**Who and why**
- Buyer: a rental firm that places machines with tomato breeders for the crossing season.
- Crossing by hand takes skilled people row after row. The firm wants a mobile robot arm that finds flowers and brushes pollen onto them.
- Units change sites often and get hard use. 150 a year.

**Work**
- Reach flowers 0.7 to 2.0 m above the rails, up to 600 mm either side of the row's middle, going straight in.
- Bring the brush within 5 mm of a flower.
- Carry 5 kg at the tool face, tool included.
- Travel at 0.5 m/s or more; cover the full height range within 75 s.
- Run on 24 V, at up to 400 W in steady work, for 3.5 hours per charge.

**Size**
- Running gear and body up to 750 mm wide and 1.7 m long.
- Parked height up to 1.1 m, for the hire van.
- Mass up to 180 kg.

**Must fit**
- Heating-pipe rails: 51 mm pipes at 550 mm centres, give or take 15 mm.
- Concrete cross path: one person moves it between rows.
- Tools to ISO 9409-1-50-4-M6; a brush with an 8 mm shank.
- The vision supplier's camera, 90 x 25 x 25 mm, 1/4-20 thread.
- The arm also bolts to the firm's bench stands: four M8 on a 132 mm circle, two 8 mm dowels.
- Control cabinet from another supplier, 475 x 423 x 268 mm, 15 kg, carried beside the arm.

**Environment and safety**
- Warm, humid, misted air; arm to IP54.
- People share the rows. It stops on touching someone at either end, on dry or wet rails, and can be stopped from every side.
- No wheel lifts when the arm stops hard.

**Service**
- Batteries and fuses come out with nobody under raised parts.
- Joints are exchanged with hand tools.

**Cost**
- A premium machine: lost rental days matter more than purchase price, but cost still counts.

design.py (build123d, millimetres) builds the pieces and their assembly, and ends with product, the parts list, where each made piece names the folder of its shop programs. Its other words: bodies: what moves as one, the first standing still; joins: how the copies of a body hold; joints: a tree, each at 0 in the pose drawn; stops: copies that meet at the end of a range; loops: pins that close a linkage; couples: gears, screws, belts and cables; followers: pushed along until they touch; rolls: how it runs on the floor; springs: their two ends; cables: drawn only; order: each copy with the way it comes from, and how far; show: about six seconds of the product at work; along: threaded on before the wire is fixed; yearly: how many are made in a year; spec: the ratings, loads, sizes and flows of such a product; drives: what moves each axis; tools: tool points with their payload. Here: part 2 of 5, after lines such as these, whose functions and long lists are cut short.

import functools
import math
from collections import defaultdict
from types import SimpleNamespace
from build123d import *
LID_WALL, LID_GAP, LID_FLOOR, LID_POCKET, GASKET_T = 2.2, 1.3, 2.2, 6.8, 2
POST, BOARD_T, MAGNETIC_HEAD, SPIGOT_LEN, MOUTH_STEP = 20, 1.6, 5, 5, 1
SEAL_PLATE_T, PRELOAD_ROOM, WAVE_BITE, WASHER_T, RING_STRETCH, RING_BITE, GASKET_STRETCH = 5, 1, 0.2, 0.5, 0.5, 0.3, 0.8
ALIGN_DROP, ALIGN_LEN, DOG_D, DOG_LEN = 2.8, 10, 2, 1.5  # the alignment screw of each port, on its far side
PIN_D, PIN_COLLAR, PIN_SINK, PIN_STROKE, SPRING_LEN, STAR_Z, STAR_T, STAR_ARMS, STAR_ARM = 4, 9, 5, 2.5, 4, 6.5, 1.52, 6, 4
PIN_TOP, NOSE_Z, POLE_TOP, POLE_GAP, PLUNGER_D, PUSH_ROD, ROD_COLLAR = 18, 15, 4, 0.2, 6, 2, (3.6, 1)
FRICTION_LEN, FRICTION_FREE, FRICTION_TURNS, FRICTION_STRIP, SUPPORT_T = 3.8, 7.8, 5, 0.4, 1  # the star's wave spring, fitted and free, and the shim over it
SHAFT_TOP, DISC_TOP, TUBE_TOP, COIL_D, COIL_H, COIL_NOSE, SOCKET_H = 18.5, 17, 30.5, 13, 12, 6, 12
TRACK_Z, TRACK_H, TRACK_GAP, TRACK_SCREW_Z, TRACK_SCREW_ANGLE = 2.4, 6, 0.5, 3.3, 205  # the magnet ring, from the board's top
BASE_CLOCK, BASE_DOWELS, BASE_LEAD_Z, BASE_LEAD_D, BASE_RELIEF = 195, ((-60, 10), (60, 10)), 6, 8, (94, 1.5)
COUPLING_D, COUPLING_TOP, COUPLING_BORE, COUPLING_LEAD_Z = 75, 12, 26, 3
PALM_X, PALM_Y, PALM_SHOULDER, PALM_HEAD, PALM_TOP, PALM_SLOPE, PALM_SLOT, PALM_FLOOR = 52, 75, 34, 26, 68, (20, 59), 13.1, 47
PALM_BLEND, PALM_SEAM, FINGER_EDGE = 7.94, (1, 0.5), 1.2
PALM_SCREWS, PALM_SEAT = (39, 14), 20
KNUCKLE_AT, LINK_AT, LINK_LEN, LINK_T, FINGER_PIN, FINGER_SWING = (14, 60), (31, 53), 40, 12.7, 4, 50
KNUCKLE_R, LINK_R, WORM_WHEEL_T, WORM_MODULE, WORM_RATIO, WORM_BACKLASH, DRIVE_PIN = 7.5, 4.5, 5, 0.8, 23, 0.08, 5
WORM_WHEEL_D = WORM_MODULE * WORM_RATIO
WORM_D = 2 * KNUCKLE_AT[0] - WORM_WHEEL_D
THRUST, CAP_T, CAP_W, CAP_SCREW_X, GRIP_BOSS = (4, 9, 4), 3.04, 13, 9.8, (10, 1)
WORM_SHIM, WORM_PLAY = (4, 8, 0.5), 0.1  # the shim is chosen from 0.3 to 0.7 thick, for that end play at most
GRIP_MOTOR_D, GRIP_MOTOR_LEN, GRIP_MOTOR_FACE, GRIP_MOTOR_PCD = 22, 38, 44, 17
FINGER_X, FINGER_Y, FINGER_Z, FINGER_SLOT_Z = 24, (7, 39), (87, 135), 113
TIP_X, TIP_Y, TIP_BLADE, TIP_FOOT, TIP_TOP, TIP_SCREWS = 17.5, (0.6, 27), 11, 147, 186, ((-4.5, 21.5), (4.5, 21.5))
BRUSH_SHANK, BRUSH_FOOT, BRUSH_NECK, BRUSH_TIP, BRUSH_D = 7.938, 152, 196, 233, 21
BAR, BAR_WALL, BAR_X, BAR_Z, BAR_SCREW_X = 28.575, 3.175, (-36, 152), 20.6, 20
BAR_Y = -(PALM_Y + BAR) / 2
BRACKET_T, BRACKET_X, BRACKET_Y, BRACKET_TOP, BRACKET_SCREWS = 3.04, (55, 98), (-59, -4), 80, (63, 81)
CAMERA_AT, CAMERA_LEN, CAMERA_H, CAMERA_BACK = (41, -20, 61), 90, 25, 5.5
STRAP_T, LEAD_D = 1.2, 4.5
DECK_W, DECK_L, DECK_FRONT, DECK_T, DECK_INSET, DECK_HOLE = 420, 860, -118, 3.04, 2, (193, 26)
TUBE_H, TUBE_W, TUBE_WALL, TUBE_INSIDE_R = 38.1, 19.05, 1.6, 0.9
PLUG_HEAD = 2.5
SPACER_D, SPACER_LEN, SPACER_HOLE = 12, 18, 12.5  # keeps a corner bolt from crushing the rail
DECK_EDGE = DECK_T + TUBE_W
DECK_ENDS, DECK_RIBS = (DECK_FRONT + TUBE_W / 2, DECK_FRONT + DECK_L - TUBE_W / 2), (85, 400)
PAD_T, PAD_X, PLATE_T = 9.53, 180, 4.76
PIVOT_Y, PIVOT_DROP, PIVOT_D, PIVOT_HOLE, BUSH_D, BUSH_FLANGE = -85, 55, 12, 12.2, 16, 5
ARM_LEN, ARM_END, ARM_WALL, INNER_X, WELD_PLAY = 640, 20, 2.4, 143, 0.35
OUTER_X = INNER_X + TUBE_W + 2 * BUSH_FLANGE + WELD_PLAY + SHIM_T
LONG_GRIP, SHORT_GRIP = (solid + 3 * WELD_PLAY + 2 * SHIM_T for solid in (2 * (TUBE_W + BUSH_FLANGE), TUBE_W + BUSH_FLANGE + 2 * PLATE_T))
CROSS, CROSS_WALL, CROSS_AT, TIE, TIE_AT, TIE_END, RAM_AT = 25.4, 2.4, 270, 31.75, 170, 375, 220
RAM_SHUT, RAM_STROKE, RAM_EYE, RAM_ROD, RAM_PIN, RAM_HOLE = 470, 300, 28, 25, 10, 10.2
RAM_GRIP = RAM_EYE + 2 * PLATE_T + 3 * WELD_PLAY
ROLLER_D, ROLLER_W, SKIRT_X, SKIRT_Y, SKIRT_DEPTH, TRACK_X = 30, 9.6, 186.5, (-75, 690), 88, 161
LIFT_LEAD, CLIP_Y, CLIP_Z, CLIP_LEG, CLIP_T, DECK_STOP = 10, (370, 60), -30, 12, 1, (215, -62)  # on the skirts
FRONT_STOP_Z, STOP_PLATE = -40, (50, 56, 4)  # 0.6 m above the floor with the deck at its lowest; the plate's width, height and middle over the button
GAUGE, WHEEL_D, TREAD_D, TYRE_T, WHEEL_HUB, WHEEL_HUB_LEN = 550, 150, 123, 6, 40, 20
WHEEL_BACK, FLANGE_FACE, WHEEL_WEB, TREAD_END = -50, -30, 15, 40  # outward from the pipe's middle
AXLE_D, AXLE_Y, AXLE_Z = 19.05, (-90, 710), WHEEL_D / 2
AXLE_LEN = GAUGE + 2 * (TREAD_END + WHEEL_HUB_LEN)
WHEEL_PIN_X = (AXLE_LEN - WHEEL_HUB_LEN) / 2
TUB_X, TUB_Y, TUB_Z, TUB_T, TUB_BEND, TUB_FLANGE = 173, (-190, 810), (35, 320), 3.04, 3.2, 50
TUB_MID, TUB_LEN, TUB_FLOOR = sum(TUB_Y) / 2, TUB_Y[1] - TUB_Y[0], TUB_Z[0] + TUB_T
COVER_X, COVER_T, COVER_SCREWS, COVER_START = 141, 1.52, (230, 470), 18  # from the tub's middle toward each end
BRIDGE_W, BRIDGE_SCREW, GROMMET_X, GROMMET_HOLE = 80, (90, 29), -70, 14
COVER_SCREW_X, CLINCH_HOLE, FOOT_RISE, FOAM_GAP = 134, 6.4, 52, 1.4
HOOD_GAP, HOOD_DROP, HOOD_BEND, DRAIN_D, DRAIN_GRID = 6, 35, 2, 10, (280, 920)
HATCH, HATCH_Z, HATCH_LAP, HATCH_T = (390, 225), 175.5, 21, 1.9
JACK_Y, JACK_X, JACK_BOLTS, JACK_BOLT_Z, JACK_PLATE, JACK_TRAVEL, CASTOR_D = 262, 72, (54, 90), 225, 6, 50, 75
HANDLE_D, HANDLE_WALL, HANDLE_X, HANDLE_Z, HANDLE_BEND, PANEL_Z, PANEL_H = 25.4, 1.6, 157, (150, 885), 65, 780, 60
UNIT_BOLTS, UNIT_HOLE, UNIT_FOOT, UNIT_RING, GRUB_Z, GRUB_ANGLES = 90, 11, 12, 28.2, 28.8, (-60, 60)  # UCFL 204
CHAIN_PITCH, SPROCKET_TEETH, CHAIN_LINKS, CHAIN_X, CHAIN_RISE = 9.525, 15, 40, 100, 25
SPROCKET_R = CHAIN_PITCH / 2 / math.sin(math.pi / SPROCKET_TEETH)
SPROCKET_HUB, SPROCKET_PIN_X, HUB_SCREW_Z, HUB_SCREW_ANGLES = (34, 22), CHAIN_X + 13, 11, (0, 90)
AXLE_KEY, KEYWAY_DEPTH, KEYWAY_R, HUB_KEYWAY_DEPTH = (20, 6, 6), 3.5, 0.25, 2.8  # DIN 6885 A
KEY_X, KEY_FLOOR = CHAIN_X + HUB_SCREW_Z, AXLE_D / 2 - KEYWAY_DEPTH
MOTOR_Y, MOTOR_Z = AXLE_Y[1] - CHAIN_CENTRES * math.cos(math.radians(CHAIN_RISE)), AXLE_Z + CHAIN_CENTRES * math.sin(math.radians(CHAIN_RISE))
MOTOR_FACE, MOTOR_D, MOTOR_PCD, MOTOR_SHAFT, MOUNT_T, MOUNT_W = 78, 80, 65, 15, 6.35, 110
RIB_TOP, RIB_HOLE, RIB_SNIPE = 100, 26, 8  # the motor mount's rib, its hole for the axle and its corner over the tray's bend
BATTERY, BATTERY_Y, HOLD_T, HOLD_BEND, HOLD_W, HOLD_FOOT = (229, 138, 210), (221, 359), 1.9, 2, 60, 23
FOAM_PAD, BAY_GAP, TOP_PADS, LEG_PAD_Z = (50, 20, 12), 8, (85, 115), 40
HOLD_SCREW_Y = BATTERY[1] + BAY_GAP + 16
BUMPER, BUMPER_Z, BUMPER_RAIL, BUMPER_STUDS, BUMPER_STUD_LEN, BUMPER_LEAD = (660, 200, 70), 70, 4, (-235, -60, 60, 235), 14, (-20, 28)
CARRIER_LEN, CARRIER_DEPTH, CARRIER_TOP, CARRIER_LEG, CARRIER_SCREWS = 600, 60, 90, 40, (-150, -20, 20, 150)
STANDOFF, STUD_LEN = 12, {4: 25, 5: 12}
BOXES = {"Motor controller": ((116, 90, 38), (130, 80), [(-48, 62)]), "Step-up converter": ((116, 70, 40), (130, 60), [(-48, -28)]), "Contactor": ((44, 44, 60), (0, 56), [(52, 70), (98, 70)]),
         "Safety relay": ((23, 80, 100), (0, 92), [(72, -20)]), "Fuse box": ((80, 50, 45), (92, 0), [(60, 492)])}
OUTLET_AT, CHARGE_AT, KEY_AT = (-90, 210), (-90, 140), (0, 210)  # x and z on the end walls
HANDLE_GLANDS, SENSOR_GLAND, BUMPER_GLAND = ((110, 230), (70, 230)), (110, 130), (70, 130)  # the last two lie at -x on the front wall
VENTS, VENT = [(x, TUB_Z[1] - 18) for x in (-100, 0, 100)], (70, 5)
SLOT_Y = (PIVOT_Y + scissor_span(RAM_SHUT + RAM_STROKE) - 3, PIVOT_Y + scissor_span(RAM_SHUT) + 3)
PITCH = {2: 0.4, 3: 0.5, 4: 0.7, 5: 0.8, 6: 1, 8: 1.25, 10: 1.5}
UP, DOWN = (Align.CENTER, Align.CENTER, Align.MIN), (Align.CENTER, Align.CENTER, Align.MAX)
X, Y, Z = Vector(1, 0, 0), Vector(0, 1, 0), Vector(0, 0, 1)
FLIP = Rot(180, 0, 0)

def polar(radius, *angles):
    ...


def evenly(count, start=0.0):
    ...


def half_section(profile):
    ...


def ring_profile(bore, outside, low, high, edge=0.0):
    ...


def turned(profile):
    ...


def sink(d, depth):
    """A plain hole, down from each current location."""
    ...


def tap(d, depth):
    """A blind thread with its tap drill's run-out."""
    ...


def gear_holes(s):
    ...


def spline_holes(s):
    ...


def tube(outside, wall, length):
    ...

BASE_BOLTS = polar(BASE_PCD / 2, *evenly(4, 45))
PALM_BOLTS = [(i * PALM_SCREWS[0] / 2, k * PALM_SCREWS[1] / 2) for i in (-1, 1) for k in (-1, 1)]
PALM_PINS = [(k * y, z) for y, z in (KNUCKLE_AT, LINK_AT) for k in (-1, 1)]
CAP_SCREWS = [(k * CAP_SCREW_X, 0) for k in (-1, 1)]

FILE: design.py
def make_palm():
    with BuildPart() as palm:
        with BuildSketch(Plane.XY.offset(COUPLING_TOP)):
            RectangleRounded(PALM_X, PALM_Y, 2)
        extrude(amount=PALM_SHOULDER - COUPLING_TOP)
        with BuildSketch(Plane.YZ):
            y, (top_y, low) = PALM_Y / 2, PALM_SLOPE
            Polygon((-y, PALM_SHOULDER), (y, PALM_SHOULDER), (y, low), (top_y, PALM_TOP), (-top_y, PALM_TOP), (-y, low), align=None)
        extrude(amount=PALM_HEAD / 2, both=True)
        with BuildSketch(Plane.XZ):
            with Locations((0, PALM_SHOULDER)):
                Rectangle(PALM_HEAD + 2 * PALM_BLEND, PALM_BLEND, align=(Align.CENTER, Align.MIN))
            holes(2 * PALM_BLEND, *((k * (PALM_HEAD / 2 + PALM_BLEND), PALM_SHOULDER + PALM_BLEND) for k in (-1, 1)))
        extrude(amount=PALM_Y / 2, both=True)
        with Locations((0, -PALM_Y / 2), (0, PALM_Y / 2)):  # the seam down each end
            Box(PALM_SEAM[0], 2 * PALM_SEAM[1], PALM_TOP, align=UP, mode=Mode.SUBTRACT)
        with Locations((0, 0, PALM_FLOOR)):
            Box(PALM_SLOT, PALM_Y, PALM_TOP, align=UP, mode=Mode.SUBTRACT)
            sink(4.5, PALM_FLOOR)
            with Locations((0, GRIP_MOTOR_PCD / 2), (0, -GRIP_MOTOR_PCD / 2)):
                sink(2.4, PALM_FLOOR)
        with Locations((0, 0, GRIP_MOTOR_FACE)):
            sink(GRIP_MOTOR_D + 0.3, GRIP_MOTOR_FACE)
            Cylinder(GRIP_BOSS[0] / 2 + 0.05, GRIP_BOSS[1] + 0.2, align=UP, mode=Mode.SUBTRACT)
        with Locations(*[(x, y, PALM_TOP) for x, y in CAP_SCREWS]):
            tap(3, 7)
        with Locations(*[(x, y, PALM_SEAT) for x, y in PALM_BOLTS]):
            Cylinder(4, PALM_TOP, align=UP, mode=Mode.SUBTRACT)
            sink(4.5, PALM_SEAT)
        with Locations(*[Plane((PALM_HEAD / 2, y, z), z_dir=X) for y, z in PALM_PINS]):
            sink(FINGER_PIN - 0.02, PALM_HEAD)
        with Locations(*[Plane((k * BAR_SCREW_X, -PALM_Y / 2, BAR_Z), z_dir=-Y) for k in (-1, 1)]):
            tap(6, 13.5)
    return palm.part


def link_outline(root):
    """Along x from the palm's pin to the finger's."""
    lean = math.degrees(math.acos((root - LINK_R) / LINK_LEN))
    (a, b), (c, d) = polar(root, lean, -lean), [(LINK_LEN + x, y) for x, y in polar(LINK_R, lean, -lean)]
    with BuildSketch(mode=Mode.PRIVATE) as outline:
        with BuildLine():
            ThreePointArc(a, (-root, 0), b)
            Line(b, d)
            ThreePointArc(d, (LINK_LEN + LINK_R, 0), c)
            Line(c, a)
        make_face()
    return outline.sketch


FORK_GAP, FORK_DEPTH = WORM_WHEEL_T + 0.3, WORM_WHEEL_D / 2 + 2


def make_knuckle():
    outline = link_outline(KNUCKLE_R)
    with BuildPart() as knuckle:
        extrude(outline, amount=LINK_T / 2, both=True)
        with Locations((FORK_DEPTH, 0)):  # the worm wheel's fork
            Box(LINK_LEN, LINK_LEN, FORK_GAP, align=(Align.MAX, Align.CENTER, Align.CENTER), mode=Mode.SUBTRACT)
        with Locations((0, 0), (LINK_LEN, 0)):
            Hole(FINGER_PIN / 2 + 0.015)
        with Locations((DRIVE_PIN, 0)):
            Hole(1.24)
    return knuckle.part


def make_finger_link():
    outline = link_outline(LINK_R)
    with BuildPart() as link:
        extrude(outline, amount=LINK_T / 2, both=True)
        with Locations((0, 0), (LINK_LEN, 0)):
            Hole(FINGER_PIN / 2 + 0.015)
    return link.part


FINGER_PINS = [(y, z + LINK_LEN) for y, z in (KNUCKLE_AT, LINK_AT)]
FINGER_POCKET_R, FINGER_BACK = 5, 2


def finger_outline(z):
    with BuildSketch(Plane.XY.offset(z), mode=Mode.PRIVATE) as outline:
        with Locations((0, sum(FINGER_Y) / 2)):
            RectangleRounded(FINGER_X, FINGER_Y[1] - FINGER_Y[0], 2)
    return outline.sketch.face()


def make_finger():
    outline = finger_outline(FINGER_Z[0])
    with BuildPart() as finger:
        extrude(outline, amount=FINGER_Z[1] - FINGER_Z[0], dir=Z)
        chamfer(finger.edges().group_by(Axis.Z)[0] + finger.edges().group_by(Axis.Z)[-1], FINGER_EDGE)
        with BuildSketch(Plane.XZ.offset(FINGER_BACK - FINGER_Y[1])):  # the links' pocket, open to the inside and below
            with Locations((0, FINGER_SLOT_Z)):
                RectangleRounded(PALM_SLOT, LINK_LEN, FINGER_POCKET_R, align=(Align.CENTER, Align.MAX))
        extrude(amount=FINGER_Y[1], mode=Mode.SUBTRACT)
        with Locations(*[Plane((FINGER_X / 2, y, z), z_dir=X) for y, z in FINGER_PINS]):
            sink(FINGER_PIN - 0.02, FINGER_X)
        with Locations(*[(x, y, FINGER_Z[1]) for x, y in TIP_SCREWS]):
            tap(3, 9)
    return finger.part


TIP_SEAT, VEE_ROOT = FINGER_Z[1] + 8.5, BRUSH_SHANK / math.sqrt(2)


def make_fingertip():
    with BuildPart() as tip:
        with BuildSketch(Plane.YZ) as side:
            Polygon((TIP_Y[0], FINGER_Z[1]), (TIP_Y[1], FINGER_Z[1]), (TIP_Y[1], TIP_FOOT), (TIP_BLADE, TIP_FOOT), (TIP_BLADE, TIP_TOP), (TIP_Y[0], TIP_TOP), align=None)
            fillet(side.vertices().sort_by_distance((TIP_BLADE, TIP_FOOT, 0))[0], 5)
        extrude(amount=TIP_X / 2, both=True)
        with Locations(*[(x, y, TIP_FOOT) for x, y in TIP_SCREWS]):
            sink(6, TIP_FOOT - TIP_SEAT)
            sink(3.4, TIP_FOOT)
        with BuildSketch(Plane.XY.offset(BRUSH_FOOT)):  # a vee that centres the brush's ferrule
            Polygon((-VEE_ROOT, 0), (VEE_ROOT, 0), (0, VEE_ROOT), align=None)
        extrude(amount=TIP_TOP, mode=Mode.SUBTRACT)
        with Locations(Plane((0, 0, BRUSH_FOOT), x_dir=Z, z_dir=Y)):
            Cone(VEE_ROOT, 0, VEE_ROOT, align=UP, mode=Mode.SUBTRACT)
    return tip.part


def make_camera_bar():
    """In its own frame: x along it, the section about the axis."""
    with BuildPart() as bar:
        with BuildSketch(Plane.YZ.offset(BAR_X[0])):
            Rectangle(BAR, BAR)
            Rectangle(BAR - 2 * BAR_WALL, BAR - 2 * BAR_WALL, mode=Mode.SUBTRACT)
        extrude(amount=BAR_X[1] - BAR_X[0])
        with Locations(*[Plane((k * BAR_SCREW_X, -BAR / 2, 0), z_dir=-Y) for k in (-1, 1)]):
            sink(6.6, BAR)
        with Locations(*[(x, 0, BAR / 2) for x in BRACKET_SCREWS]):
            sink(3, BAR_WALL)
    return bar.part


BAR_SPACER = (9.525, 1.2, BAR - 2 * BAR_WALL - 0.025)


def make_bar_spacer():  # carries a screw's pull across the hollow bar
    return tube(*BAR_SPACER)


def folded(path, thickness, radius):
    """The section of a bent sheet whose mid-line runs through those corners."""
    points, sides = [Vector(*p) for p in path], []
    ways = [(b - a).normalized() for a, b in zip(points, points[1:])]
    turns = [a.cross(b).Z for a, b in zip(ways, ways[1:])]
    for side in (1, -1):
        normals = [Z.cross(w) * side * thickness / 2 for w in ways]
        sides.append([points[0] + normals[0], *(p + a + b for p, a, b in zip(points[1:], normals, normals[1:])), points[-1] + normals[-1]])
    face = Face(Wire.make_polygon(sides[0] + sides[1][::-1]))
    for side, line in zip((1, -1), sides):
        for turn, corner in zip(turns, line[1:]):
            face = face.fillet_2d(radius if turn * side > 0 else radius + thickness, [face.vertices().sort_by_distance(corner)[0]])
    return face


BRACKET_Z = BAR_Z + BAR / 2
BRACKET_PATH = [(BRACKET_X[0], BRACKET_Z + BRACKET_T / 2), *((BRACKET_X[1] - BRACKET_T / 2, z) for z in (BRACKET_Z + BRACKET_T / 2, BRACKET_TOP))]


def make_camera_bracket():
    side = folded(BRACKET_PATH, BRACKET_T, TUB_BEND)
    with BuildPart() as bracket:
        extrude(Plane.XZ.offset(-BRACKET_Y[0]) * side, amount=BRACKET_Y[1] - BRACKET_Y[0], dir=Y)
        with Locations(*[(x, BAR_Y, BRACKET_Z + BRACKET_T) for x in BRACKET_SCREWS]):
            sink(3.4, BRACKET_T)
        with Locations(Plane((BRACKET_X[1], *CAMERA_AT[1:]), z_dir=X)):
            sink(6.6, BRACKET_T)
    return bracket.part


# ---- Deck: z = 0 is its top ----
def box_tube(width, height, wall, length):
    """Along x about the origin; width along y."""
    with BuildPart() as piece:
        with BuildSketch(Plane.YZ):
            RectangleRounded(width, height, wall + TUBE_INSIDE_R)
            RectangleRounded(width - 2 * wall, height - 2 * wall, TUBE_INSIDE_R, mode=Mode.SUBTRACT)
        extrude(amount=length / 2, both=True)
    return piece.part


def plate(outline, thickness):
    with BuildPart() as piece:
        extrude(outline, amount=thickness, dir=Z)
    return piece.part


def holes(d, *spots):
    with Locations(*spots):
        Circle(d / 2, mode=Mode.SUBTRACT)


DECK_MID = DECK_FRONT + DECK_L / 2
DECK_HOLES = [(i * DECK_HOLE[0], DECK_MID + k * (DECK_L / 2 - DECK_HOLE[1])) for i in (-1, 1) for k in (-1, 1)]
PAD_Y = (DECK_ENDS[0] + TUBE_W / 2, DECK_RIBS[0] - TUBE_W / 2)
RAIL_X, RAIL_LEN, RIB_LEN, DECK_END_LEN = (DECK_W - TUBE_H) / 2, DECK_L - 2 * TUBE_W, DECK_W - 2 * TUBE_H, DECK_W - 2 * PLUG_HEAD


def make_deck_plate():
    with BuildPart() as deck:
        with BuildSketch():
            with Locations((0, DECK_MID)):
                RectangleRounded(DECK_W - 2 * DECK_INSET, DECK_L - 2 * DECK_INSET, 3)
            holes(9, *DECK_HOLES, *BASE_BOLTS)
            holes(8.5, *BASE_DOWELS)
        extrude(amount=DECK_T)
    return deck.part


def make_arm_pad():
    with BuildPart() as pad:
        with BuildSketch():
            with Locations((0, sum(PAD_Y) / 2)):
                RectangleRounded(PAD_X, PAD_Y[1] - PAD_Y[0], 3)
            holes(8, *BASE_BOLTS)
            holes(7.98, *BASE_DOWELS)
        extrude(amount=PAD_T)
    return pad.part


RAIL_HOLES = [(k * (DECK_L / 2 - DECK_HOLE[1]), DECK_HOLE[0] - RAIL_X) for k in (-1, 1)]


def make_deck_rail():
    blank = box_tube(TUBE_H, TUBE_W, TUBE_WALL, RAIL_LEN)
    with BuildPart() as rail:
        add(blank)
        with Locations(*RAIL_HOLES):
            Hole(4.5)
            sink(SPACER_HOLE, TUBE_W)
    return rail.part


def make_deck_rib():
    return box_tube(TUBE_W, TUBE_W, TUBE_WALL, RIB_LEN)


def make_deck_end():
    return box_tube(TUBE_W, TUBE_W, TUBE_WALL, DECK_END_LEN)


def roller_slot(height):
    with Locations((sum(SLOT_Y) / 2, height)):
        SlotCenterToCenter(SLOT_Y[1] - SLOT_Y[0], ROLLER_D + 2 * WELD_PLAY, mode=Mode.SUBTRACT)


CLIP_SCREWS, PANEL_PLAY = [(y, CLIP_Z - CLIP_LEG) for y in CLIP_Y], 0.3


def make_deck_skirt():
    """Flat: x is the deck's y, y its z. The upper roller runs in its slot."""
    with BuildPart() as skirt:
        with BuildSketch() as outline:
            Polygon((SKIRT_Y[0], -SKIRT_DEPTH), (SKIRT_Y[1], -SKIRT_DEPTH), (SKIRT_Y[1], -DECK_EDGE), (SKIRT_Y[0], -DECK_EDGE), align=None)
            fillet(outline.vertices().group_by(Axis.Y)[0], 5)
            roller_slot(-PIVOT_DROP)
            holes(22 + PANEL_PLAY, DECK_STOP)
            holes(5, *CLIP_SCREWS)
        extrude(amount=PLATE_T)
    return skirt.part


def lug(low, high, reach, eye, thickness, hole=PIVOT_HOLE):
    """A plate with the pin's hole at the origin and its foot, from x = low to high, at y = reach."""
    with BuildPart() as piece:
        with BuildSketch():
            with BuildLine():
                Polyline((-eye, 0), (low, reach), (high, reach), (eye, 0))
                ThreePointArc((eye, 0), (0, -eye), (-eye, 0))
            make_face()
            holes(hole, (0, 0))
        extrude(amount=thickness)
    return piece.part


def make_deck_lug():
    eye = PIVOT_Y - DECK_FRONT - TUBE_W
    return lug(-eye, 28, PIVOT_DROP - DECK_T, eye, PLATE_T)


def make_stop_plate():
    """Flat, about its button's middle; its upper edge is welded to the front deck end."""
    width, height, middle = STOP_PLATE
    with BuildPart() as piece:
        with BuildSketch():
            with Locations((0, middle)):
                RectangleRounded(width, height, 5)
            holes(22 + PANEL_PLAY, (0, 0))
        extrude(amount=PLATE_T)
    return piece.part


# ---- Scissor lift ----
ARM_HOLES = (-ARM_LEN / 2, 0, ARM_LEN / 2)
CROSS_LEN, TIE_LEN = 2 * INNER_X - TUBE_W, 2 * OUTER_X - TUBE_W
INNER_ENDS, OUTER_ENDS = ((-ARM_LEN / 2 - ARM_END, end) for end in (ARM_LEN / 2 + ARM_END, TIE_END + TIE / 2 + 2))


def scissor_arm(ends):
    blank = box_tube(TUBE_W, TUBE_H, ARM_WALL, ends[1] - ends[0])
    with BuildPart() as arm:
        with Locations((sum(ends) / 2, 0)):
            add(blank)
        with Locations(*[Plane((x, 0, 0), z_dir=Y) for x in ARM_HOLES]):
            Hole(BUSH_D / 2)
    return arm.part


def make_scissor_arm():
    return scissor_arm(INNER_ENDS)


def make_outer_scissor_arm():
    """It runs on past the knee, where a second tie closes the frame against side sway."""
    return scissor_arm(OUTER_ENDS)


def make_cross_tube():
    return box_tube(CROSS, CROSS, CROSS_WALL, CROSS_LEN)


def make_tie_tube():
    return box_tube(TIE, TIE, CROSS_WALL, TIE_LEN)


def make_actuator_lug():
    return lug(2.5 - CROSS / 2, CROSS / 2 - 2.5, CROSS_AT - CROSS / 2 - RAM_AT, 14, PLATE_T, RAM_HOLE)


def make_foot_lug():
    return lug(-30, 30, FOOT_RISE, 16, PAD_T)


def make_roller_track():
    """Flat: x is the trolley's y, y the height over the chassis."""
    with BuildPart() as track:
        with BuildSketch() as outline:
            with Locations((sum(SLOT_Y) / 2, 0)):
                Rectangle(SLOT_Y[1] - SLOT_Y[0] + ROLLER_D + 30, FOOT_RISE + ROLLER_D / 2 + 14, align=(Align.CENTER, Align.MIN))
            fillet(outline.vertices().group_by(Axis.Y)[-1], 15)
            roller_slot(FOOT_RISE)
        extrude(amount=PLATE_T)
    return track.part


def pivot_bush_profile():
    """z = 0 is the arm's face."""
    return [(PIVOT_D + 0.03, -TUBE_W), (BUSH_D + 0.06, -TUBE_W, 0.5), (BUSH_D + 0.06, 0), (22, 0), (22, BUSH_FLANGE, 0.4), (PIVOT_D + 0.03, BUSH_FLANGE, 0.4)]


def make_pivot_bush():
    return turned(pivot_bush_profile())


PIN_RELIEF, PIN_HEAD, PIN_FLATS = 2.65, (20, 5), 17
PIN_PLAY = {PIVOT_D: 0.08, RAM_PIN: 0.03}  # off the pin; more in the bushes, whose bores narrow as they are pressed in
# Diameter, grip, thread and its length
PINS = {"Long pin": (PIVOT_D, LONG_GRIP, 10, 15), "Short pin": (PIVOT_D, SHORT_GRIP, 10, 15), "Actuator pin": (RAM_PIN, RAM_GRIP, 8, 12)}


def pivot_pin_profile(name):
    """z = 0 is under the head; the nut's washer seats on the shoulder, so the joint stays free."""
    size, grip, m, length = PINS[name]
    d, neck = size - PIN_PLAY[size], round(m - 1.45 * PITCH[m], 1)
    return [(0, -grip - length), (m, -grip - length, 1), (m, -grip - PIN_RELIEF), (neck, -grip - PIN_RELIEF), (neck, -grip), (d, -grip, 0.3), (d, 0), (PIN_HEAD[0], 0), (*PIN_HEAD, 0.8), (0, PIN_HEAD[1])]


def pivot_pin(name):
    with BuildPart() as pin:
        revolve(half_section(pivot_pin_profile(name)), Axis.Z)
        with PolarLocations(PIN_FLATS / 2, 2):  # a spanner holds it while its lock nut is run on
            Box(PIN_HEAD[0], PIN_HEAD[0], PIN_HEAD[1], align=(Align.MIN, Align.CENTER, Align.MIN), mode=Mode.SUBTRACT)
    return pin.part


def make_long_pin():
    return pivot_pin("Long pin")


def make_short_pin():
    return pivot_pin("Short pin")


def make_actuator_pin():
    return pivot_pin("Actuator pin")


def roller_profile():
    return ring_profile(PIVOT_D + 0.05, ROLLER_D, 0, ROLLER_W, 0.4)


def make_roller():
    return turned(roller_profile())


# ---- Chassis ----
SIDE_AXLE, AXLE_HOLE = AXLE_Y[1] - TUB_MID, 35
SIDE_PATH = [(TUB_X - TUB_T / 2, TUB_Z[0]), *((x, TUB_Z[1] - TUB_T / 2) for x in (TUB_X - TUB_T / 2, TUB_X - TUB_FLANGE))]


def grid(centre, size):
    return sorted({(centre[0] + i * size[0] / 2, centre[1] + k * size[1] / 2) for i in (-1, 1) for k in (-1, 1)})


HATCH_SCREWS = [(i * (HATCH[0] + HATCH_LAP) / 2, k * (HATCH[1] + HATCH_LAP) / 2) for i in (-1, 0, 1) for k in (-1, 0, 1) if i or k]
FLANGE_NUTS = [k * y for k in (-1, 1) for y in COVER_SCREWS]
JACK_HOLES = [at for k in (-1, 1) for at in grid((k * JACK_Y, JACK_BOLT_Z), JACK_BOLTS)]


def make_chassis_side():
    """The right one, about the middle of its length. Batteries and fuses come out through its hatch, with the lift at any height."""
    section = folded(SIDE_PATH, TUB_T, TUB_BEND)
    with BuildPart() as side:
        extrude(Plane.XZ * section, amount=TUB_LEN / 2, both=True)
        with BuildSketch(Plane.YZ.offset(TUB_X)):
            for y in (-SIDE_AXLE, SIDE_AXLE):
                with Locations((y, AXLE_Z)):
                    Circle(AXLE_HOLE / 2)
                    with Locations((-UNIT_BOLTS / 2, 0), (UNIT_BOLTS / 2, 0)):
                        Circle(UNIT_HOLE / 2)
            with Locations((0, HATCH_Z)):
                RectangleRounded(*HATCH, 10)
                with Locations(*HATCH_SCREWS):
                    Circle(CLINCH_HOLE / 2)
            with Locations(*JACK_HOLES):
                Circle(4.5)
        extrude(amount=-TUB_T, mode=Mode.SUBTRACT)
        with Locations(*[(COVER_SCREW_X, y, TUB_Z[1]) for y in FLANGE_NUTS]):
            sink(CLINCH_HOLE, TUB_T)
    return side.part


def hatch_plate(thickness, window):
    with BuildPart() as hatch:
        with BuildSketch():
            RectangleRounded(*(size + 2 * HATCH_LAP for size in HATCH), 10)
            holes(5.5, *HATCH_SCREWS)
            if window:
                RectangleRounded(*HATCH, 10, mode=Mode.SUBTRACT)
        extrude(amount=thickness)
    return hatch.part


def make_side_hatch():
    return hatch_plate(HATCH_T, False)


def make_hatch_gasket():
    return hatch_plate(GASKET_T, True)


TRAY_X, TRAY_TOP, TRAY_CORNER = TUB_X - TUB_T, TUB_Z[1] - TUB_T, 5
TRAY_PATH = [(y, z) for y, heights in ((TUB_Y[0] + TUB_T / 2, 1), (TUB_Y[1] - TUB_T / 2, -1)) for z in (TRAY_TOP, TUB_Z[0] + TUB_T / 2)[::heights]]
HOLD_SCREWS = [(0, sum(BATTERY_Y) / 2 + k * HOLD_SCREW_Y) for k in (-1, 1)]
FLOOR_STUDS = {4: [hole for _, pattern, places in BOXES.values() for at in places for hole in grid(at, pattern)], 5: HOLD_SCREWS}
DRAINS = grid((0, TUB_MID), DRAIN_GRID)
WALLS = ([("Arm outlet", OUTLET_AT, 22), *(("Cable gland", (-x, z), 12) for x, z in (SENSOR_GLAND, BUMPER_GLAND))],
         [("Panel socket", CHARGE_AT, 16), ("Key switch", KEY_AT, 22), *(("Cable gland", at, 12) for at in (*HANDLE_GLANDS, SENSOR_GLAND, BUMPER_GLAND))])
KEY_NOTCH = (3.2, 12.95)


def make_chassis_tray():
    section = folded(TRAY_PATH, TUB_T, TUB_BEND)
    with BuildPart() as tray:
        extrude(Plane.YZ * section, amount=TRAY_X, both=True)
        chamfer(tray.edges().filter_by(Axis.Y).group_by(Axis.Z)[-1], TRAY_CORNER)
        for d, spots in {**FLOOR_STUDS, DRAIN_D: DRAINS}.items():
            with Locations(*[(x, y, TUB_FLOOR) for x, y in spots]):
                sink(d, TUB_T)
        for y, inward, wall in zip(TUB_Y, (Y, -Y), WALLS):
            with BuildSketch(Plane.XZ.offset(-y)):
                for piece, at, d in wall:
                    with Locations(at):
                        Circle((d + PANEL_PLAY) / 2)
                        if piece == "Key switch":
                            Rectangle(*KEY_NOTCH, align=(Align.CENTER, Align.MIN))
                with Locations(*[(x, BUMPER_Z) for x in CARRIER_SCREWS]):
                    Circle(2.75)
                with Locations(*VENTS):  # for the heat of motor and electrics
                    SlotOverall(*VENT)
            extrude(amount=TUB_T, dir=inward, mode=Mode.SUBTRACT)
    return tray.part


COVER_HOLES = [(i * x, y) for i in (-1, 1) for x, y in (BRIDGE_SCREW, *((COVER_SCREW_X, y) for y in COVER_SCREWS))]
HOOD_Y, OPENING_X = TUB_LEN / 2 + HOOD_GAP + COVER_T / 2, TUB_X - TUB_FLANGE
COVER_PATH = [(COVER_START, COVER_T / 2), (HOOD_Y, COVER_T / 2), (HOOD_Y, -HOOD_DROP)]
BRIDGE_NUTS = grid((0, 0), [2 * size for size in BRIDGE_SCREW])


def make_chassis_cover():
    """One half, about the tub's middle. Its end is turned down as a hood over the vents, and it slides out that way under the scissor: the rear one bares the chain, the front one the electrics."""
    section = folded(COVER_PATH, COVER_T, HOOD_BEND)
    with BuildPart() as cover:
        extrude(Plane.YZ * section, amount=COVER_X, both=True)
        with Locations(*COVER_HOLES):
            Hole(2.75)
    return cover.part


def make_cover_gasket():
    """Along both flanges and across the bridge."""
    with BuildPart() as gasket:
        with BuildSketch():
            for x, start, mode in ((COVER_X, COVER_START, Mode.ADD), (OPENING_X, BRIDGE_W / 2, Mode.SUBTRACT)):
                with Locations((0, start)):
                    Rectangle(2 * x, TUB_LEN / 2 - start, align=(Align.CENTER, Align.MIN), mode=mode)
            holes(5.5, *COVER_HOLES)
        extrude(amount=GASKET_T)
    return gasket.part

def make_cover_bridge():
    """Welded flush between the flanges: both covers end on it, and the actuator's cable stays in it when they come off."""
    with BuildPart() as bridge:
        with BuildSketch():
            Rectangle(2 * OPENING_X, BRIDGE_W)
            holes(CLINCH_HOLE, *BRIDGE_NUTS)
            holes(GROMMET_HOLE, (GROMMET_X, 0))
        extrude(amount=TUB_T)
    return bridge.part


CARRIER_PATH = [(y, z) for y, heights in ((TUB_T / 2, 1), (CARRIER_DEPTH - TUB_T / 2, -1)) for z in (CARRIER_TOP - CARRIER_LEG, CARRIER_TOP - TUB_T / 2)[::heights]]
SENSOR_AT = (GAUGE / 2, CARRIER_DEPTH / 2)


def make_bumper_carrier():
    """A channel, open below. y = 0 is the end wall and z = 0 the floor; the sensor looks down on the pipe 130 mm ahead of the wheel."""
    section = folded(CARRIER_PATH, TUB_T, TUB_BEND)
    with BuildPart() as carrier:
        extrude(Plane.YZ * section, amount=CARRIER_LEN / 2, both=True)
        for y, outward, d, spots in ((0, -Y, CLINCH_HOLE, CARRIER_SCREWS), (CARRIER_DEPTH, Y, 6.6, BUMPER_STUDS)):
            with Locations(*[Plane((x, y, BUMPER_Z), z_dir=outward) for x in spots]):
                sink(d, TUB_T)
        with Locations((*SENSOR_AT, CARRIER_TOP)):
            sink(18 + PANEL_PLAY, TUB_T)
    return carrier.part


def make_push_handle():
    """Bent tube; its legs are welded to the rear wall."""
    low, top = HANDLE_Z
    with BuildPart() as handle:
        with BuildLine(Plane.XZ) as path:
            FilletPolyline((-HANDLE_X, low), (-HANDLE_X, top), (HANDLE_X, top), (HANDLE_X, low), radius=HANDLE_BEND)
        with BuildSketch(Plane((-HANDLE_X, 0, low))):
            Circle(HANDLE_D / 2)
            Circle(HANDLE_D / 2 - HANDLE_WALL, mode=Mode.SUBTRACT)
        sweep(path=path.line)
    return handle.part


PANEL_BUTTONS = {"Stop button": (0, 0), "Reset button": (-70, 0)}


def make_handle_panel():
    with BuildPart() as panel:
        with BuildSketch():
            Rectangle(2 * HANDLE_X - HANDLE_D, PANEL_H)
            holes(22 + PANEL_PLAY, *PANEL_BUTTONS.values())
        extrude(amount=TUB_T)
    return panel.part


MOTOR_BOLTS = polar(MOTOR_PCD / 2, *evenly(4, 45))


def make_motor_mount():
    """Flat, about the motor's axis; the slots take up the chain's slack. Its rib is welded to the floor and the rear wall, and carries the chain's pull there."""
    with BuildPart() as mount:
        with BuildSketch() as outline:
            with Locations((0, TUB_FLOOR - MOTOR_Z)):
                Rectangle(MOUNT_W, MOTOR_Z - TUB_FLOOR + MOTOR_D / 2 + 2, align=(Align.CENTER, Align.MIN))
                Rectangle(TUB_Y[1] - TUB_T - MOTOR_Y, RIB_TOP - TUB_FLOOR, align=(Align.MIN, Align.MIN))
            fillet(outline.vertices().filter_by_position(Axis.X, -MOUNT_W, MOUNT_W).filter_by(lambda v: v.Y > AXLE_Z - MOTOR_Z), 20)
            chamfer(outline.vertices().group_by(Axis.X)[-1].sort_by(Axis.Y)[0], RIB_SNIPE)
            holes(RIB_HOLE, (AXLE_Y[1] - MOTOR_Y, AXLE_Z - MOTOR_Z))
            SlotCenterToCenter(5, 32, mode=Mode.SUBTRACT)
            with Locations(*MOTOR_BOLTS):
                SlotCenterToCenter(5, 6.6, mode=Mode.SUBTRACT)
        extrude(amount=MOUNT_T)
    return mount.part


def hold_path():
    """Mid-line of the strap over both batteries, about their middle and the floor."""
    half = HOLD_T / 2
    y, top = BATTERY[1] + BAY_GAP + half, BATTERY[2] + BAY_GAP + half
    return [(-y - HOLD_FOOT, half), (-y, half), (-y, top), (y, top), (y, half), (y + HOLD_FOOT, half)]


def make_battery_strap():
    section = folded(hold_path(), HOLD_T, HOLD_BEND)
    with BuildPart() as strap:
        extrude(Plane.YZ * section, amount=HOLD_W / 2, both=True)
        with Locations((0, -HOLD_SCREW_Y, HOLD_T), (0, HOLD_SCREW_Y, HOLD_T)):
            sink(5.5, HOLD_T)
    return strap.part


AXLE_PINS = (-WHEEL_PIN_X, WHEEL_PIN_X)


def make_axle():
    """It bends to and fro at every turn, so only its unloaded ends are cross-drilled, and the sprocket is keyed. Front and rear are alike."""
    with BuildPart() as axle:
        Cylinder(AXLE_D / 2, AXLE_LEN, rotation=(0, 90, 0))
        with Locations(*[(x, 0) for x in AXLE_PINS]):
            Hole(3)
        with BuildSketch(Plane.XY.offset(KEY_FLOOR)):
            with Locations((KEY_X, 0)):
                SlotOverall(*AXLE_KEY[:2])
        extrude(amount=KEYWAY_DEPTH, mode=Mode.SUBTRACT)
        fillet(axle.faces().filter_by(Plane.XY)[0].edges(), KEYWAY_R)
    return axle.part


CORE_D, CORE_RIM = TREAD_D - 2 * TYRE_T, WHEEL_D - 2 * TYRE_T
TYRE_SEAT = [(CORE_RIM, WHEEL_BACK), (CORE_RIM, FLANGE_FACE - TYRE_T - 2), (CORE_D, FLANGE_FACE - TYRE_T), (CORE_D, TREAD_END)]


def wheel_profile():
    """A cup with a flange; z = 0 is the middle of the pipe, the hub points outward."""
    bore, cup, end = AXLE_D + 0.03, CORE_D - 12, TREAD_END + WHEEL_HUB_LEN
    return [(bore, WHEEL_WEB, 0.5), (cup, WHEEL_WEB), (cup, WHEEL_BACK, 0.5), *TYRE_SEAT, (WHEEL_HUB, TREAD_END), (WHEEL_HUB, end, 1), (bore, end)]


def make_rail_wheel():
    with BuildPart() as wheel:
        revolve(half_section(wheel_profile()), Axis.Z)
        with Locations(Plane((0, 0, TREAD_END + WHEEL_HUB_LEN / 2), z_dir=X)):
            Hole(3)
    return wheel.part


def tyre_outline():
    """The plain tread rides on the pipe wherever that lies; the flange guides, and rolls on the concrete path. Both have half a degree of draft."""
    return [(WHEEL_D, WHEEL_BACK), (WHEEL_D - 0.4, FLANGE_FACE - 3, 2), (TREAD_D + 0.7, FLANGE_FACE), (TREAD_D - 0.7, TREAD_END, 1)]


def make_tyre():
    return turned(tyre_outline() + TYRE_SEAT[::-1])


# ---- Standard parts ----
KEY = {2: 1.5, 3: 2.5, 4: 3, 5: 4, 6: 5, 8: 6}
CAP_HEAD, BUTTON_HEAD, HEX_HEAD = {2: 3.8, 3: 5.5, 4: 7, 5: 8.5, 6: 10, 8: 13}, {3: 5.7, 4: 7.6, 5: 9.5, 6: 10.5, 8: 14}, {3: (5.5, 2), 4: (7, 2.8), 8: (13, 5.3), 10: (16, 6.4)}


def hexagon(across, low, high, mode=Mode.ADD):
    extrude(Face(Wire.make_polygon([(x, y, low) for x, y in polar(across / math.sqrt(3), *evenly(6))])), amount=high - low, dir=Z, mode=mode)


def screw(name):
    standard, size = name.split(" M")
    d, length = map(int, size.split("x"))
    with BuildPart() as piece:
        Cylinder(d / 2, length, align=DOWN)
        if standard == "ISO4762":
            Cylinder(CAP_HEAD[d] / 2, d, align=UP)
            hexagon(KEY[d], 0.45 * d, d, Mode.SUBTRACT)
        elif standard == "ISO7380":
            head, high = BUTTON_HEAD[d], 0.55 * d
            revolve(half_section([(0, 0), (head, 0), (head, 0.15 * high), (0.8 * head, 0.65 * high), (0.5 * head, high), (0, high)]), Axis.Z)
            hexagon(0.62 * d, 0.2 * d, high, Mode.SUBTRACT)
        elif standard == "ISO4017":
            hexagon(HEX_HEAD[d][0], 0, HEX_HEAD[d][1])
        else:
            hexagon(d / 2, -length / 2, 0, Mode.SUBTRACT)
    return piece.part


def washer_screw(s):
    """DIN 6900: a hexagon screw whose small washer is captive; z = 0 is under the washer."""
    across, high = HEX_HEAD[s.screw]
    with BuildPart() as piece:
        Cylinder(s.screw / 2, s.port_screw - WASHER_T, align=DOWN)
        Cylinder(s.washer / 2, WASHER_T, align=UP)
        hexagon(across, WASHER_T, WASHER_T + high)
    return piece.part


def make_alignment_screw():
    """ISO 4028; z = 0 is the end with the socket."""
    with BuildPart() as piece:
        revolve(half_section([(0, -ALIGN_LEN), (DOG_D, -ALIGN_LEN, 0.2), (DOG_D, DOG_LEN - ALIGN_LEN), (3, DOG_LEN - ALIGN_LEN, 0.3), (3, 0, 0.3), (0, 0)]), Axis.Z)
        hexagon(1.5, -2, 0, Mode.SUBTRACT)
    return piece.part


def lock_nut(d, across, high, insert):
    with BuildPart() as nut:
        hexagon(across, 0, high)
        Cylinder(across / 2 - 0.5, insert, align=UP)
        Hole(d / 2)
    return nut.part


def ring(bore, outside, low, high):
    return turned(ring_profile(bore, outside, low, high))


def rod(d, length):
    return turned([(0, 0), (d, 0, 0.1 * d), (d, length, 0.1 * d), (0, length)])


def stud(d):
    """A clinch stud; z = 0 is flush with the sheet's far face."""
    return turned([(0, 0), (d, 0), (d, STUD_LEN[d], 0.12 * d), (0, STUD_LEN[d])])


def block(x, y, z):
    with BuildPart() as piece:
        Box(x, y, z, align=UP)
    return piece.part


def standoff(length):
    with BuildPart() as post:
        hexagon(5.5, 0, length)
        Cylinder(1.5, 6, align=DOWN)
        with Locations((0, 0, length)):
            sink(3, min(8, length - 0.5))
    return post.part


def circlip(s):
    """DIN 471"""
    with BuildPart() as clip:
        with BuildSketch():
            Circle(s.bearing[0] / 2 + 2.2)
            Circle(s.groove[0] / 2, mode=Mode.SUBTRACT)
            Rectangle(s.bearing[0], 3.5, align=(Align.MIN, Align.CENTER), mode=Mode.SUBTRACT)
        extrude(amount=s.clip)
    return clip.part


def bearing_ring(s, outer):
    bore, outside, width = s.bearing
    race = 0.32 * (outside - bore)
    return ring(bore + race + 0.1, outside, 0, width) if outer else ring(bore, bore + race, 0, width)


# ---- Bought units of a joint, in the joint's frame ----
def flexspline(s):
    low, wall = s.gear_seat - s.brim, 1
    with BuildPart() as hat:
        revolve(half_section([(s.flex - wall, s.gear_face + 0.6), (s.flex, s.gear_face + 0.6), (s.flex, low + 1), (s.race + 0.2, low + 1), (s.race + 0.2, low), (s.gear - 0.04, low),
                              (s.gear - 0.04, s.gear_seat), (s.race - 1, s.gear_seat), (s.race - 1, low + 1.5), (s.flex - wall, low + 1.5)]), Axis.Z)
        with Locations(*gear_holes(s)):
            Hole(s.clear / 2)
    return hat.part


def roller_race(s, gap):
    """The crossed rollers' track between the output bearing's rings."""
    mid = s.gear_seat - s.brim - s.ring / 2
    return [(s.race + gap, mid - 4), (s.race + gap + 2, mid - 3), (s.race + gap + 2, mid + 3), (s.race + gap, mid + 4)]


def outer_race(s):
    """Its screws' heads are sunk, clear of the spanner's slit."""
    high = s.gear_seat - s.brim
    with BuildPart() as race:
        revolve(half_section([(s.race + 0.2, high - s.ring), (s.gear - 0.04, high - s.ring, 0.4), (s.gear - 0.04, high), (s.race + 0.2, high), *roller_race(s, 0.2)[::-1]]), Axis.Z)
        with Locations(*gear_holes(s)):
            Hole(s.clear / 2)
        with BuildSketch(Plane.XY.offset(s.gear_head)):
            with PolarLocations(s.gear_pcd / 2 + 2, s.gear_screws, 180 / s.gear_screws):
                SlotCenterToCenter(4, CAP_HEAD[s.screw] + 0.5)
        extrude(amount=-s.gear_sink, mode=Mode.SUBTRACT)
    return race.part


def inner_race(s):
    low, high = s.gear_face + s.spline_len, s.gear_seat - s.brim - 0.5
    with BuildPart() as race:
        revolve(half_section([(s.flex + 2.4, low), (s.race, low), *roller_race(s, 0), (s.race, high), (s.flex + 2.4, high)]), Axis.Z)
        with Locations(*[Pos(x, y, low) * FLIP for x, y in spline_holes(s)]):
            sink(s.screw, 9)
    return race.part


def circular_spline(s):
    with BuildPart() as spline:
        revolve(half_section(ring_profile(s.flex + 0.3, s.spline, s.gear_face, s.gear_face + s.spline_len)), Axis.Z)
        with Locations(*spline_holes(s)):
            Hole(s.clear / 2)
    return spline.part


def wave_generator(s):
    """The cam with its thin ball bearing."""
    low, high, d = s.gear_face + 0.6, s.gear_face + s.spline_len, s.flex - 1.2
    a, b = 0.8 * d, 0.94 * d
    return turned([(s.cam, low), (a, low), (a, low + 1.5), (b, low + 1.5), (b, low), (d, low), (d, high), (b, high), (b, high - 1.5), (a, high - 1.5), (a, high), (s.cam, high)])


def stator(s):
    with BuildPart() as stack:
        revolve(half_section(ring_profile(s.air, s.stator, s.stack_z, s.stack_top)), Axis.Z)
        with Locations((0, 0, s.stack_z)):
            with PolarLocations(s.air / 2, 18):
                Box(2.4, 1.2, s.stack, align=UP, mode=Mode.SUBTRACT)
    return stack.part


def winding(s):
    """One of the two end windings."""
    return turned([(s.air + 2.6, 0), (s.stator - 2 * s.stack_rim, 0), (s.stator - 2 * s.stack_rim, s.overhang, 1.2), (s.air + 2.6, s.overhang, 1.2)])


def code_disc(s):
    """Both sizes have a line every 55 um under the read head, which stands 1.8 over them."""
    bore, hub, low, top, end = s.bearing[0] + 0.04, s.bearing[0] + 5, s.clip_z + s.clip + 0.5, s.floor + DISC_TOP, s.floor + SHAFT_TOP
    return turned([(bore, low), (hub, low), (hub, top - 1), (s.disc, top - 1), (s.disc, top), (hub, top), (hub, end), (bore, end)])


def friction_spring(s):
    """Crest to crest, with flat ends; z = 0 is the star's face."""
    bore, rise = s.bearing[0] + 0.3, (FRICTION_LEN + WAVE_BITE - FRICTION_STRIP) / (FRICTION_TURNS - 1)
    with BuildPart() as spring:
        for k in range(FRICTION_TURNS):
            low = k * rise - WAVE_BITE
            revolve(half_section(ring_profile(bore, s.wave, low, low + FRICTION_STRIP)), Axis.Z)
            if k:
                with Locations((0, 0, low)):
                    with PolarLocations((bore + s.wave) / 4, 4, 45 * k):
                        Box((s.wave - bore) / 2 - 0.4, FRICTION_STRIP, rise - FRICTION_STRIP, align=DOWN)
    return spring.part


def magnet_ring(s):
    """Its tracks face down; a set screw along x holds it on the wire tube."""
    with BuildPart() as hub:
        revolve(half_section(ring_profile(s.tube + 0.06, s.track, 0, TRACK_H)), Axis.Z)
        with Locations(Plane((s.track / 2, 0, TRACK_SCREW_Z), z_dir=X)):
            sink(3, s.track / 2)
    return hub.part


def make_brake_coil():
    """The push solenoid's case, on the board's top: its fixed pole lies at the bottom, and its brass nose guides the pin."""
    nose, guide = NOSE_Z - POST - BOARD_T, PIN_TOP + ROD_COLLAR[1] + PIN_STROKE + 0.5 - POST - BOARD_T
    return turned([(PIN_D, nose, 0.3), (COIL_NOSE, nose), (COIL_NOSE, 0), (COIL_D, 0), (COIL_D, COIL_H, 0.6), (PLUNGER_D + 0.1, COIL_H), (PLUNGER_D + 0.1, POLE_TOP + 2.5),
                   (PUSH_ROD + 0.2, POLE_TOP), (PUSH_ROD + 0.2, guide), (PIN_D, guide)])


def make_brake_plunger():
    """Current draws it down into the coned pole, closing a gap of 2.7; its non-magnetic rod passes through the pole and pushes the pin out of the star.
    The collar pressed on the rod's tip stops under the pole, so the plunger stays in its coil when the lid faces down."""
    tip, cone, (collar, thick) = PIN_TOP - POST - BOARD_T, POLE_TOP + POLE_GAP, ROD_COLLAR
    return turned([(0, tip), (collar, tip), (collar, tip + thick), (PUSH_ROD, tip + thick), (PUSH_ROD, cone), (PUSH_ROD + 0.2, cone), (PLUNGER_D, cone + 2.5), (PLUNGER_D, COIL_H + 1, 0.4), (0, COIL_H + 1)])


# ---- Bought units of the tool, in the tool's frame ----
GRIP_MOTOR_SCREWS = [(0, k * GRIP_MOTOR_PCD / 2) for k in (-1, 1)]
THRUST_Z = (PALM_FLOOR + WORM_SHIM[2], PALM_TOP - THRUST[2])
WORM_Z, WORM_LEAD, TOOTH_SLOPE = (THRUST_Z[0] + THRUST[2], THRUST_Z[1] - WORM_PLAY), math.pi * WORM_MODULE, math.radians(20)


def make_grip_motor():
    boss, top = GRIP_BOSS[0], GRIP_MOTOR_FACE + GRIP_BOSS[1]
    with BuildPart() as motor:
        revolve(half_section([(0, GRIP_MOTOR_FACE - GRIP_MOTOR_LEN), (GRIP_MOTOR_D, GRIP_MOTOR_FACE - GRIP_MOTOR_LEN, 0.5), (GRIP_MOTOR_D, GRIP_MOTOR_FACE), (boss, GRIP_MOTOR_FACE),
                              (boss, top), (4.1, top), (4.1, GRIP_MOTOR_FACE - 6), (0, GRIP_MOTOR_FACE - 6)]), Axis.Z)
        with Locations(*[(x, y, GRIP_MOTOR_FACE) for x, y in GRIP_MOTOR_SCREWS]):
            sink(2, 4.5)
    return motor.part


def d_flat(across, low, high, mode):
    with Locations((across - 2, 0, low)):
        Box(1, 4, high - low, align=(Align.MIN, Align.CENTER, Align.MIN), mode=mode)


def make_grip_shaft():
    top = PALM_TOP + CAP_T
    with BuildPart() as shaft:
        with Locations((0, 0, top)):
            Cylinder(1.99, top - GRIP_MOTOR_FACE + 5.9, align=DOWN)
        d_flat(3.5, WORM_Z[0] - 0.5, top, Mode.SUBTRACT)
    return shaft.part


def make_worm():
    """One right-hand start. It slides on the shaft's flat, so its thrust goes to the two bearings and none to the motor"""
    root, tip, first = WORM_D / 2 - 1.25 * WORM_MODULE, WORM_D / 2 + WORM_MODULE, KNUCKLE_AT[1] - 4.75 * WORM_LEAD
    flank = [(r, WORM_LEAD / 4 + WORM_BACKLASH / 4 + (r - WORM_D / 2) * math.tan(TOOTH_SLOPE)) for r in (root, tip + 0.1)]
    with BuildPart(mode=Mode.PRIVATE) as turn:
        with BuildSketch(Plane.XZ):
            Polygon(*flank, *((r, -z) for r, z in flank[::-1]), align=None)
        sweep(path=Helix(WORM_LEAD, WORM_LEAD, WORM_D / 2, mode=Mode.PRIVATE), is_frenet=True)
    with BuildPart() as worm:
        revolve(half_section(ring_profile(4.03, 2 * tip, *WORM_Z)), Axis.Z)
        for k in range(7):
            with Locations((0, 0, first + k * WORM_LEAD)):
                add(turn.part, mode=Mode.SUBTRACT)
        d_flat(3.52, *WORM_Z, Mode.ADD)
    return worm.part


def wheel_outline(turn):
    """Involute teeth, one of them along y, turned by so many degrees."""
    pitch, base = WORM_WHEEL_D / 2, WORM_WHEEL_D / 2 * math.cos(TOOTH_SLOPE)

    def point(r, middle, side):
        slope = math.acos(min(1, base / r))
        half = (WORM_LEAD - WORM_BACKLASH) / (4 * pitch) + math.tan(TOOTH_SLOPE) - TOOTH_SLOPE - math.tan(slope) + slope
        return polar(r, middle + side * math.degrees(half))[0]
    root, tip, step = pitch - 1.25 * WORM_MODULE, pitch + WORM_MODULE, 360 / WORM_RATIO
    with BuildLine(mode=Mode.PRIVATE) as teeth:
        for a in evenly(WORM_RATIO, 90 + turn):
            for side in (-1, 1):
                ThreePointArc(*(point(r, a, side) for r in (base, (base + tip) / 2, tip)))
            Line(point(tip, a, -1), point(tip, a, 1))
            Polyline(point(base, a, 1), point(root, a, 1), point(root, a + step, -1), point(base, a + step, -1))
    return Face(teeth.wire())


def make_worm_wheel():
    """Its teeth lean by the worm's lead angle. The two wheels mesh half a tooth apart, so one is pinned by the other hole"""
    lean = math.degrees(WORM_WHEEL_T * WORM_MODULE / WORM_D / WORM_WHEEL_D)
    with BuildPart() as wheel:
        loft([Pos(0, 0, k * WORM_WHEEL_T / 2) * wheel_outline(k * lean) for k in (-1, 1)], ruled=True)
        Hole(FINGER_PIN / 2 + 0.015)
        with Locations((DRIVE_PIN, 0), (-DRIVE_PIN, 0)):
            Hole(1.24)
    return wheel.part


def make_thrust_bearing():
    """F4-9M: two grooved washers and their ball cage"""
    bore, outside, high = THRUST
    return turned([(bore + 0.05, 0), (outside, 0), (outside, 1.2), (outside - 0.6, 1.2), (outside - 0.6, high - 1.2), (outside, high - 1.2), (outside, high), (bore + 0.05, high)])


def make_ferrule():
    with BuildPart() as ferrule:
        with Locations((0, 0, BRUSH_FOOT)):
            Cylinder(BRUSH_SHANK / 2, BRUSH_NECK - BRUSH_FOOT, align=UP)
            Sphere(BRUSH_SHANK / 2)
    return ferrule.part


def make_bristles():
    r, length = BRUSH_D / 2, BRUSH_TIP - BRUSH_NECK
    with BuildPart() as tuft:
        with BuildSketch(Plane.XZ):
            with BuildLine():
                Polyline((0, BRUSH_TIP), (0, BRUSH_NECK), (BRUSH_SHANK / 2 + 0.5, BRUSH_NECK))
                Spline((BRUSH_SHANK / 2 + 0.5, BRUSH_NECK), (0.78 * r, BRUSH_NECK + 0.33 * length), (r, BRUSH_NECK + 0.7 * length), (0, BRUSH_TIP), tangents=((0.35, 1), (-1, 0)))
            make_face()
        revolve(axis=Axis.Z)
    return tuft.part


def make_camera():
    """About its middle; it looks along z, and its tripod thread (1/4-20) faces +x."""
    half = CAMERA_H / 2
    with BuildPart() as camera:
        with BuildSketch(Plane.XY.offset(-half)):
            SlotOverall(CAMERA_LEN, CAMERA_H, rotation=90)
        extrude(amount=CAMERA_H)
        chamfer(camera.edges().group_by(Axis.Z)[0], CAMERA_BACK)
        with BuildSketch(Plane.XY.offset(CAMERA_BACK - half + 0.5)):  # the seam of its back cover
            SlotOverall(CAMERA_LEN + 1, CAMERA_H + 1, rotation=90)
            SlotOverall(CAMERA_LEN - 1, CAMERA_H - 1, rotation=90, mode=Mode.SUBTRACT)
        extrude(amount=0.5, mode=Mode.SUBTRACT)
        with BuildSketch(Plane.XY.offset(half)):
            SlotOverall(CAMERA_LEN - 3, CAMERA_H - 3, rotation=90)
        extrude(amount=-1, mode=Mode.SUBTRACT)
        with Locations(Plane((half, 0, 1), z_dir=X)):
            sink(6.35, 6)
        with Locations(Plane((2, -CAMERA_LEN / 2 + 3, -2), x_dir=Z, z_dir=-Y)):  # USB socket
            Box(9, 3.5, 8, mode=Mode.SUBTRACT)
    return camera.part


def make_camera_glass():
    with BuildPart() as glass:
        with BuildSketch(Plane.XY.offset(CAMERA_H / 2 - 1)):
            SlotOverall(CAMERA_LEN - 3, CAMERA_H - 3, rotation=90)
        extrude(amount=1)
        with Locations(*[(0, y, CAMERA_H / 2) for y in (-32, -17, 12, 33)]):  # colour lens, two infrared lenses, projector
            sink(8, 0.4)
    return glass.part


HEAD_LEN = BRACKET_X[1] - BRACKET_T - CAMERA_AT[0] - CAMERA_H / 2


def make_ball_head():
    """From its foot at z = 0 to the camera; the knob that locks the ball stands along x."""
    with BuildPart() as head:
        revolve(half_section([(0, 0), (22, 0), (22, 24, 2), (7, 24), (7, HEAD_LEN - 5), (18, HEAD_LEN - 5), (18, HEAD_LEN), (6.35, HEAD_LEN), (6.35, HEAD_LEN + 4.5), (0, HEAD_LEN + 4.5)]), Axis.Z)
        with Locations((0, 0, 21)):
            Sphere(7.5)
        with Locations(Plane((10, 0, 12), z_dir=X)):
            Cylinder(2.5, 5, align=UP)
            with Locations((0, 0, 4)):
                Cylinder(6, 7, align=UP)
                with PolarLocations(6.8, 6):
                    Cylinder(2, 7, align=UP, mode=Mode.SUBTRACT)
        with Locations(FLIP):
            sink(6, 9)
    return head.part


def strap(d, width, thickness, lead=LEAD_D):
    """A band round a tube and the cable that lies on it at +x."""
    r, far = d / 2, d / 2 + lead / 2
    lean = math.degrees(math.acos((r - lead / 2) / far))
    with BuildPart() as band:
        for grow, mode in ((thickness, Mode.ADD), (0, Mode.SUBTRACT)):
            with BuildSketch():
                with BuildLine():
                    (a, b), (c, e) = polar(r + grow, lean, -lean), [(far + x, y) for x, y in polar(lead / 2 + grow, lean, -lean)]
                    ThreePointArc(a, (-r - grow, 0), b)
                    Line(b, e)
                    ThreePointArc(e, (far + lead / 2 + grow, 0), c)
                    Line(c, a)
                make_face()
            extrude(amount=width, mode=mode)
    return band.part


def panel_part(thread, below, *rows):
    """A socket, button or sensor: its shank goes below the face at z = 0, and rows of (diameter, height) stand above."""
    steps = [(d, z) for (d, high), low in zip(rows, (0, *(r[1] for r in rows))) for z in (low, high)]
    return turned([(0, -below), (thread, -below), (thread, 0), *steps[:-1], (*steps[-1], 0.12 * min(steps[-1][0], 12)), (0, steps[-1][1])])


def make_tool_socket():
    """With its domed cap screwed on."""
    with BuildPart() as socket:
        revolve(half_section([(0, -9), (8, -9), (8, 0), (10.5, 0), (10.5, 2), (9, 2), (9, 7), (0, 7)]), Axis.Z)
        fillet(socket.edges().group_by(Axis.Z)[-1], 2.5)
    return socket.part


def panel_nut(d, across, high):
    with BuildPart() as nut:
        hexagon(across, 0, high)
        Hole(d / 2)
    return nut.part


# ---- Bought units of the trolley ----
def make_actuator_body():
    """The rear pin lies along y at the origin, the rod points along z, the motor lies at -x."""
    with BuildPart() as body:
        Cylinder(14, RAM_EYE, rotation=(90, 0, 0))
        Box(28, RAM_EYE, 20, align=UP)
        with BuildSketch(Plane.XY.offset(20)):
            with Locations((-23, 0)):
                SlotOverall(98, 52)
        extrude(amount=45)
        with Locations((0, 0, 65)):
            Cylinder(19, RAM_SHUT - 100, align=UP)
            Cylinder(RAM_ROD / 2 + 0.1, RAM_SHUT, align=UP, mode=Mode.SUBTRACT)
            with Locations((-46, 0)):
                Cylinder(23, 92, align=UP)
        with Locations(Plane.XZ):
            Hole(RAM_HOLE / 2)
    return body.part


def make_actuator_rod():
    """About its pin. Its eye floats in the fork, so the rod takes no side load."""
    with BuildPart() as ram:
        with Locations((0, 0, -16)):
            Cylinder(RAM_ROD / 2, RAM_SHUT - 86, align=DOWN)
        Box(20, RAM_ROD, 18, align=DOWN)
        Cylinder(RAM_ROD / 2, RAM_ROD, rotation=(90, 0, 0))
        with Locations(Plane.XZ):
            Hole(RAM_HOLE / 2)
    return ram.part


def make_bearing_unit():
    """UCFL 204-12; z = 0 is its foot."""
    with BuildPart() as unit:
        with BuildSketch():
            Polygon((-UNIT_BOLTS / 2 - 3, -11), (-11, -28), (11, -28), (UNIT_BOLTS / 2 + 3, -11), (UNIT_BOLTS / 2 + 3, 11), (11, 28), (-11, 28), (-UNIT_BOLTS / 2 - 3, 11), align=None)
            with Locations((-UNIT_BOLTS / 2, 0), (UNIT_BOLTS / 2, 0)):
                Circle(11.5)
            holes(12, (-UNIT_BOLTS / 2, 0), (UNIT_BOLTS / 2, 0))
        extrude(amount=UNIT_FOOT)
        Cylinder(30, 25.5, align=UP)
        Hole(UNIT_RING / 2 + 0.05)
    return unit.part


def make_bearing_insert():
    with BuildPart() as insert:
        revolve(half_section(ring_profile(AXLE_D + 0.02, UNIT_RING, 2.3, 33.3)), Axis.Z)
        with Locations(*[Rot(0, 0, a) * Location(Plane((UNIT_RING / 2, 0, GRUB_Z), z_dir=X)) for a in GRUB_ANGLES]):
            sink(6, 6)
    return insert.part


def sprocket(bore):
    """06B-1; z = 0 is the middle of its teeth."""
    with BuildPart() as wheel:
        with BuildSketch(Plane.XY.offset(-2.65)):
            Circle(SPROCKET_R + 1.8)
            with PolarLocations(SPROCKET_R + 2, SPROCKET_TEETH):
                SlotCenterToCenter(4, 6.5, mode=Mode.SUBTRACT)
        extrude(amount=5.3)
        Cylinder(SPROCKET_HUB[0] / 2, SPROCKET_HUB[1], align=UP)
        Hole(bore / 2 + 0.02)
    return wheel.part


def make_motor_sprocket():
    """Its hub is cross-drilled for a spring pin."""
    blank = sprocket(MOTOR_SHAFT)
    with BuildPart() as wheel:
        add(blank)
        with Locations(Plane((0, 0, SPROCKET_PIN_X - CHAIN_X), z_dir=X)):
            Hole(3)
    return wheel.part
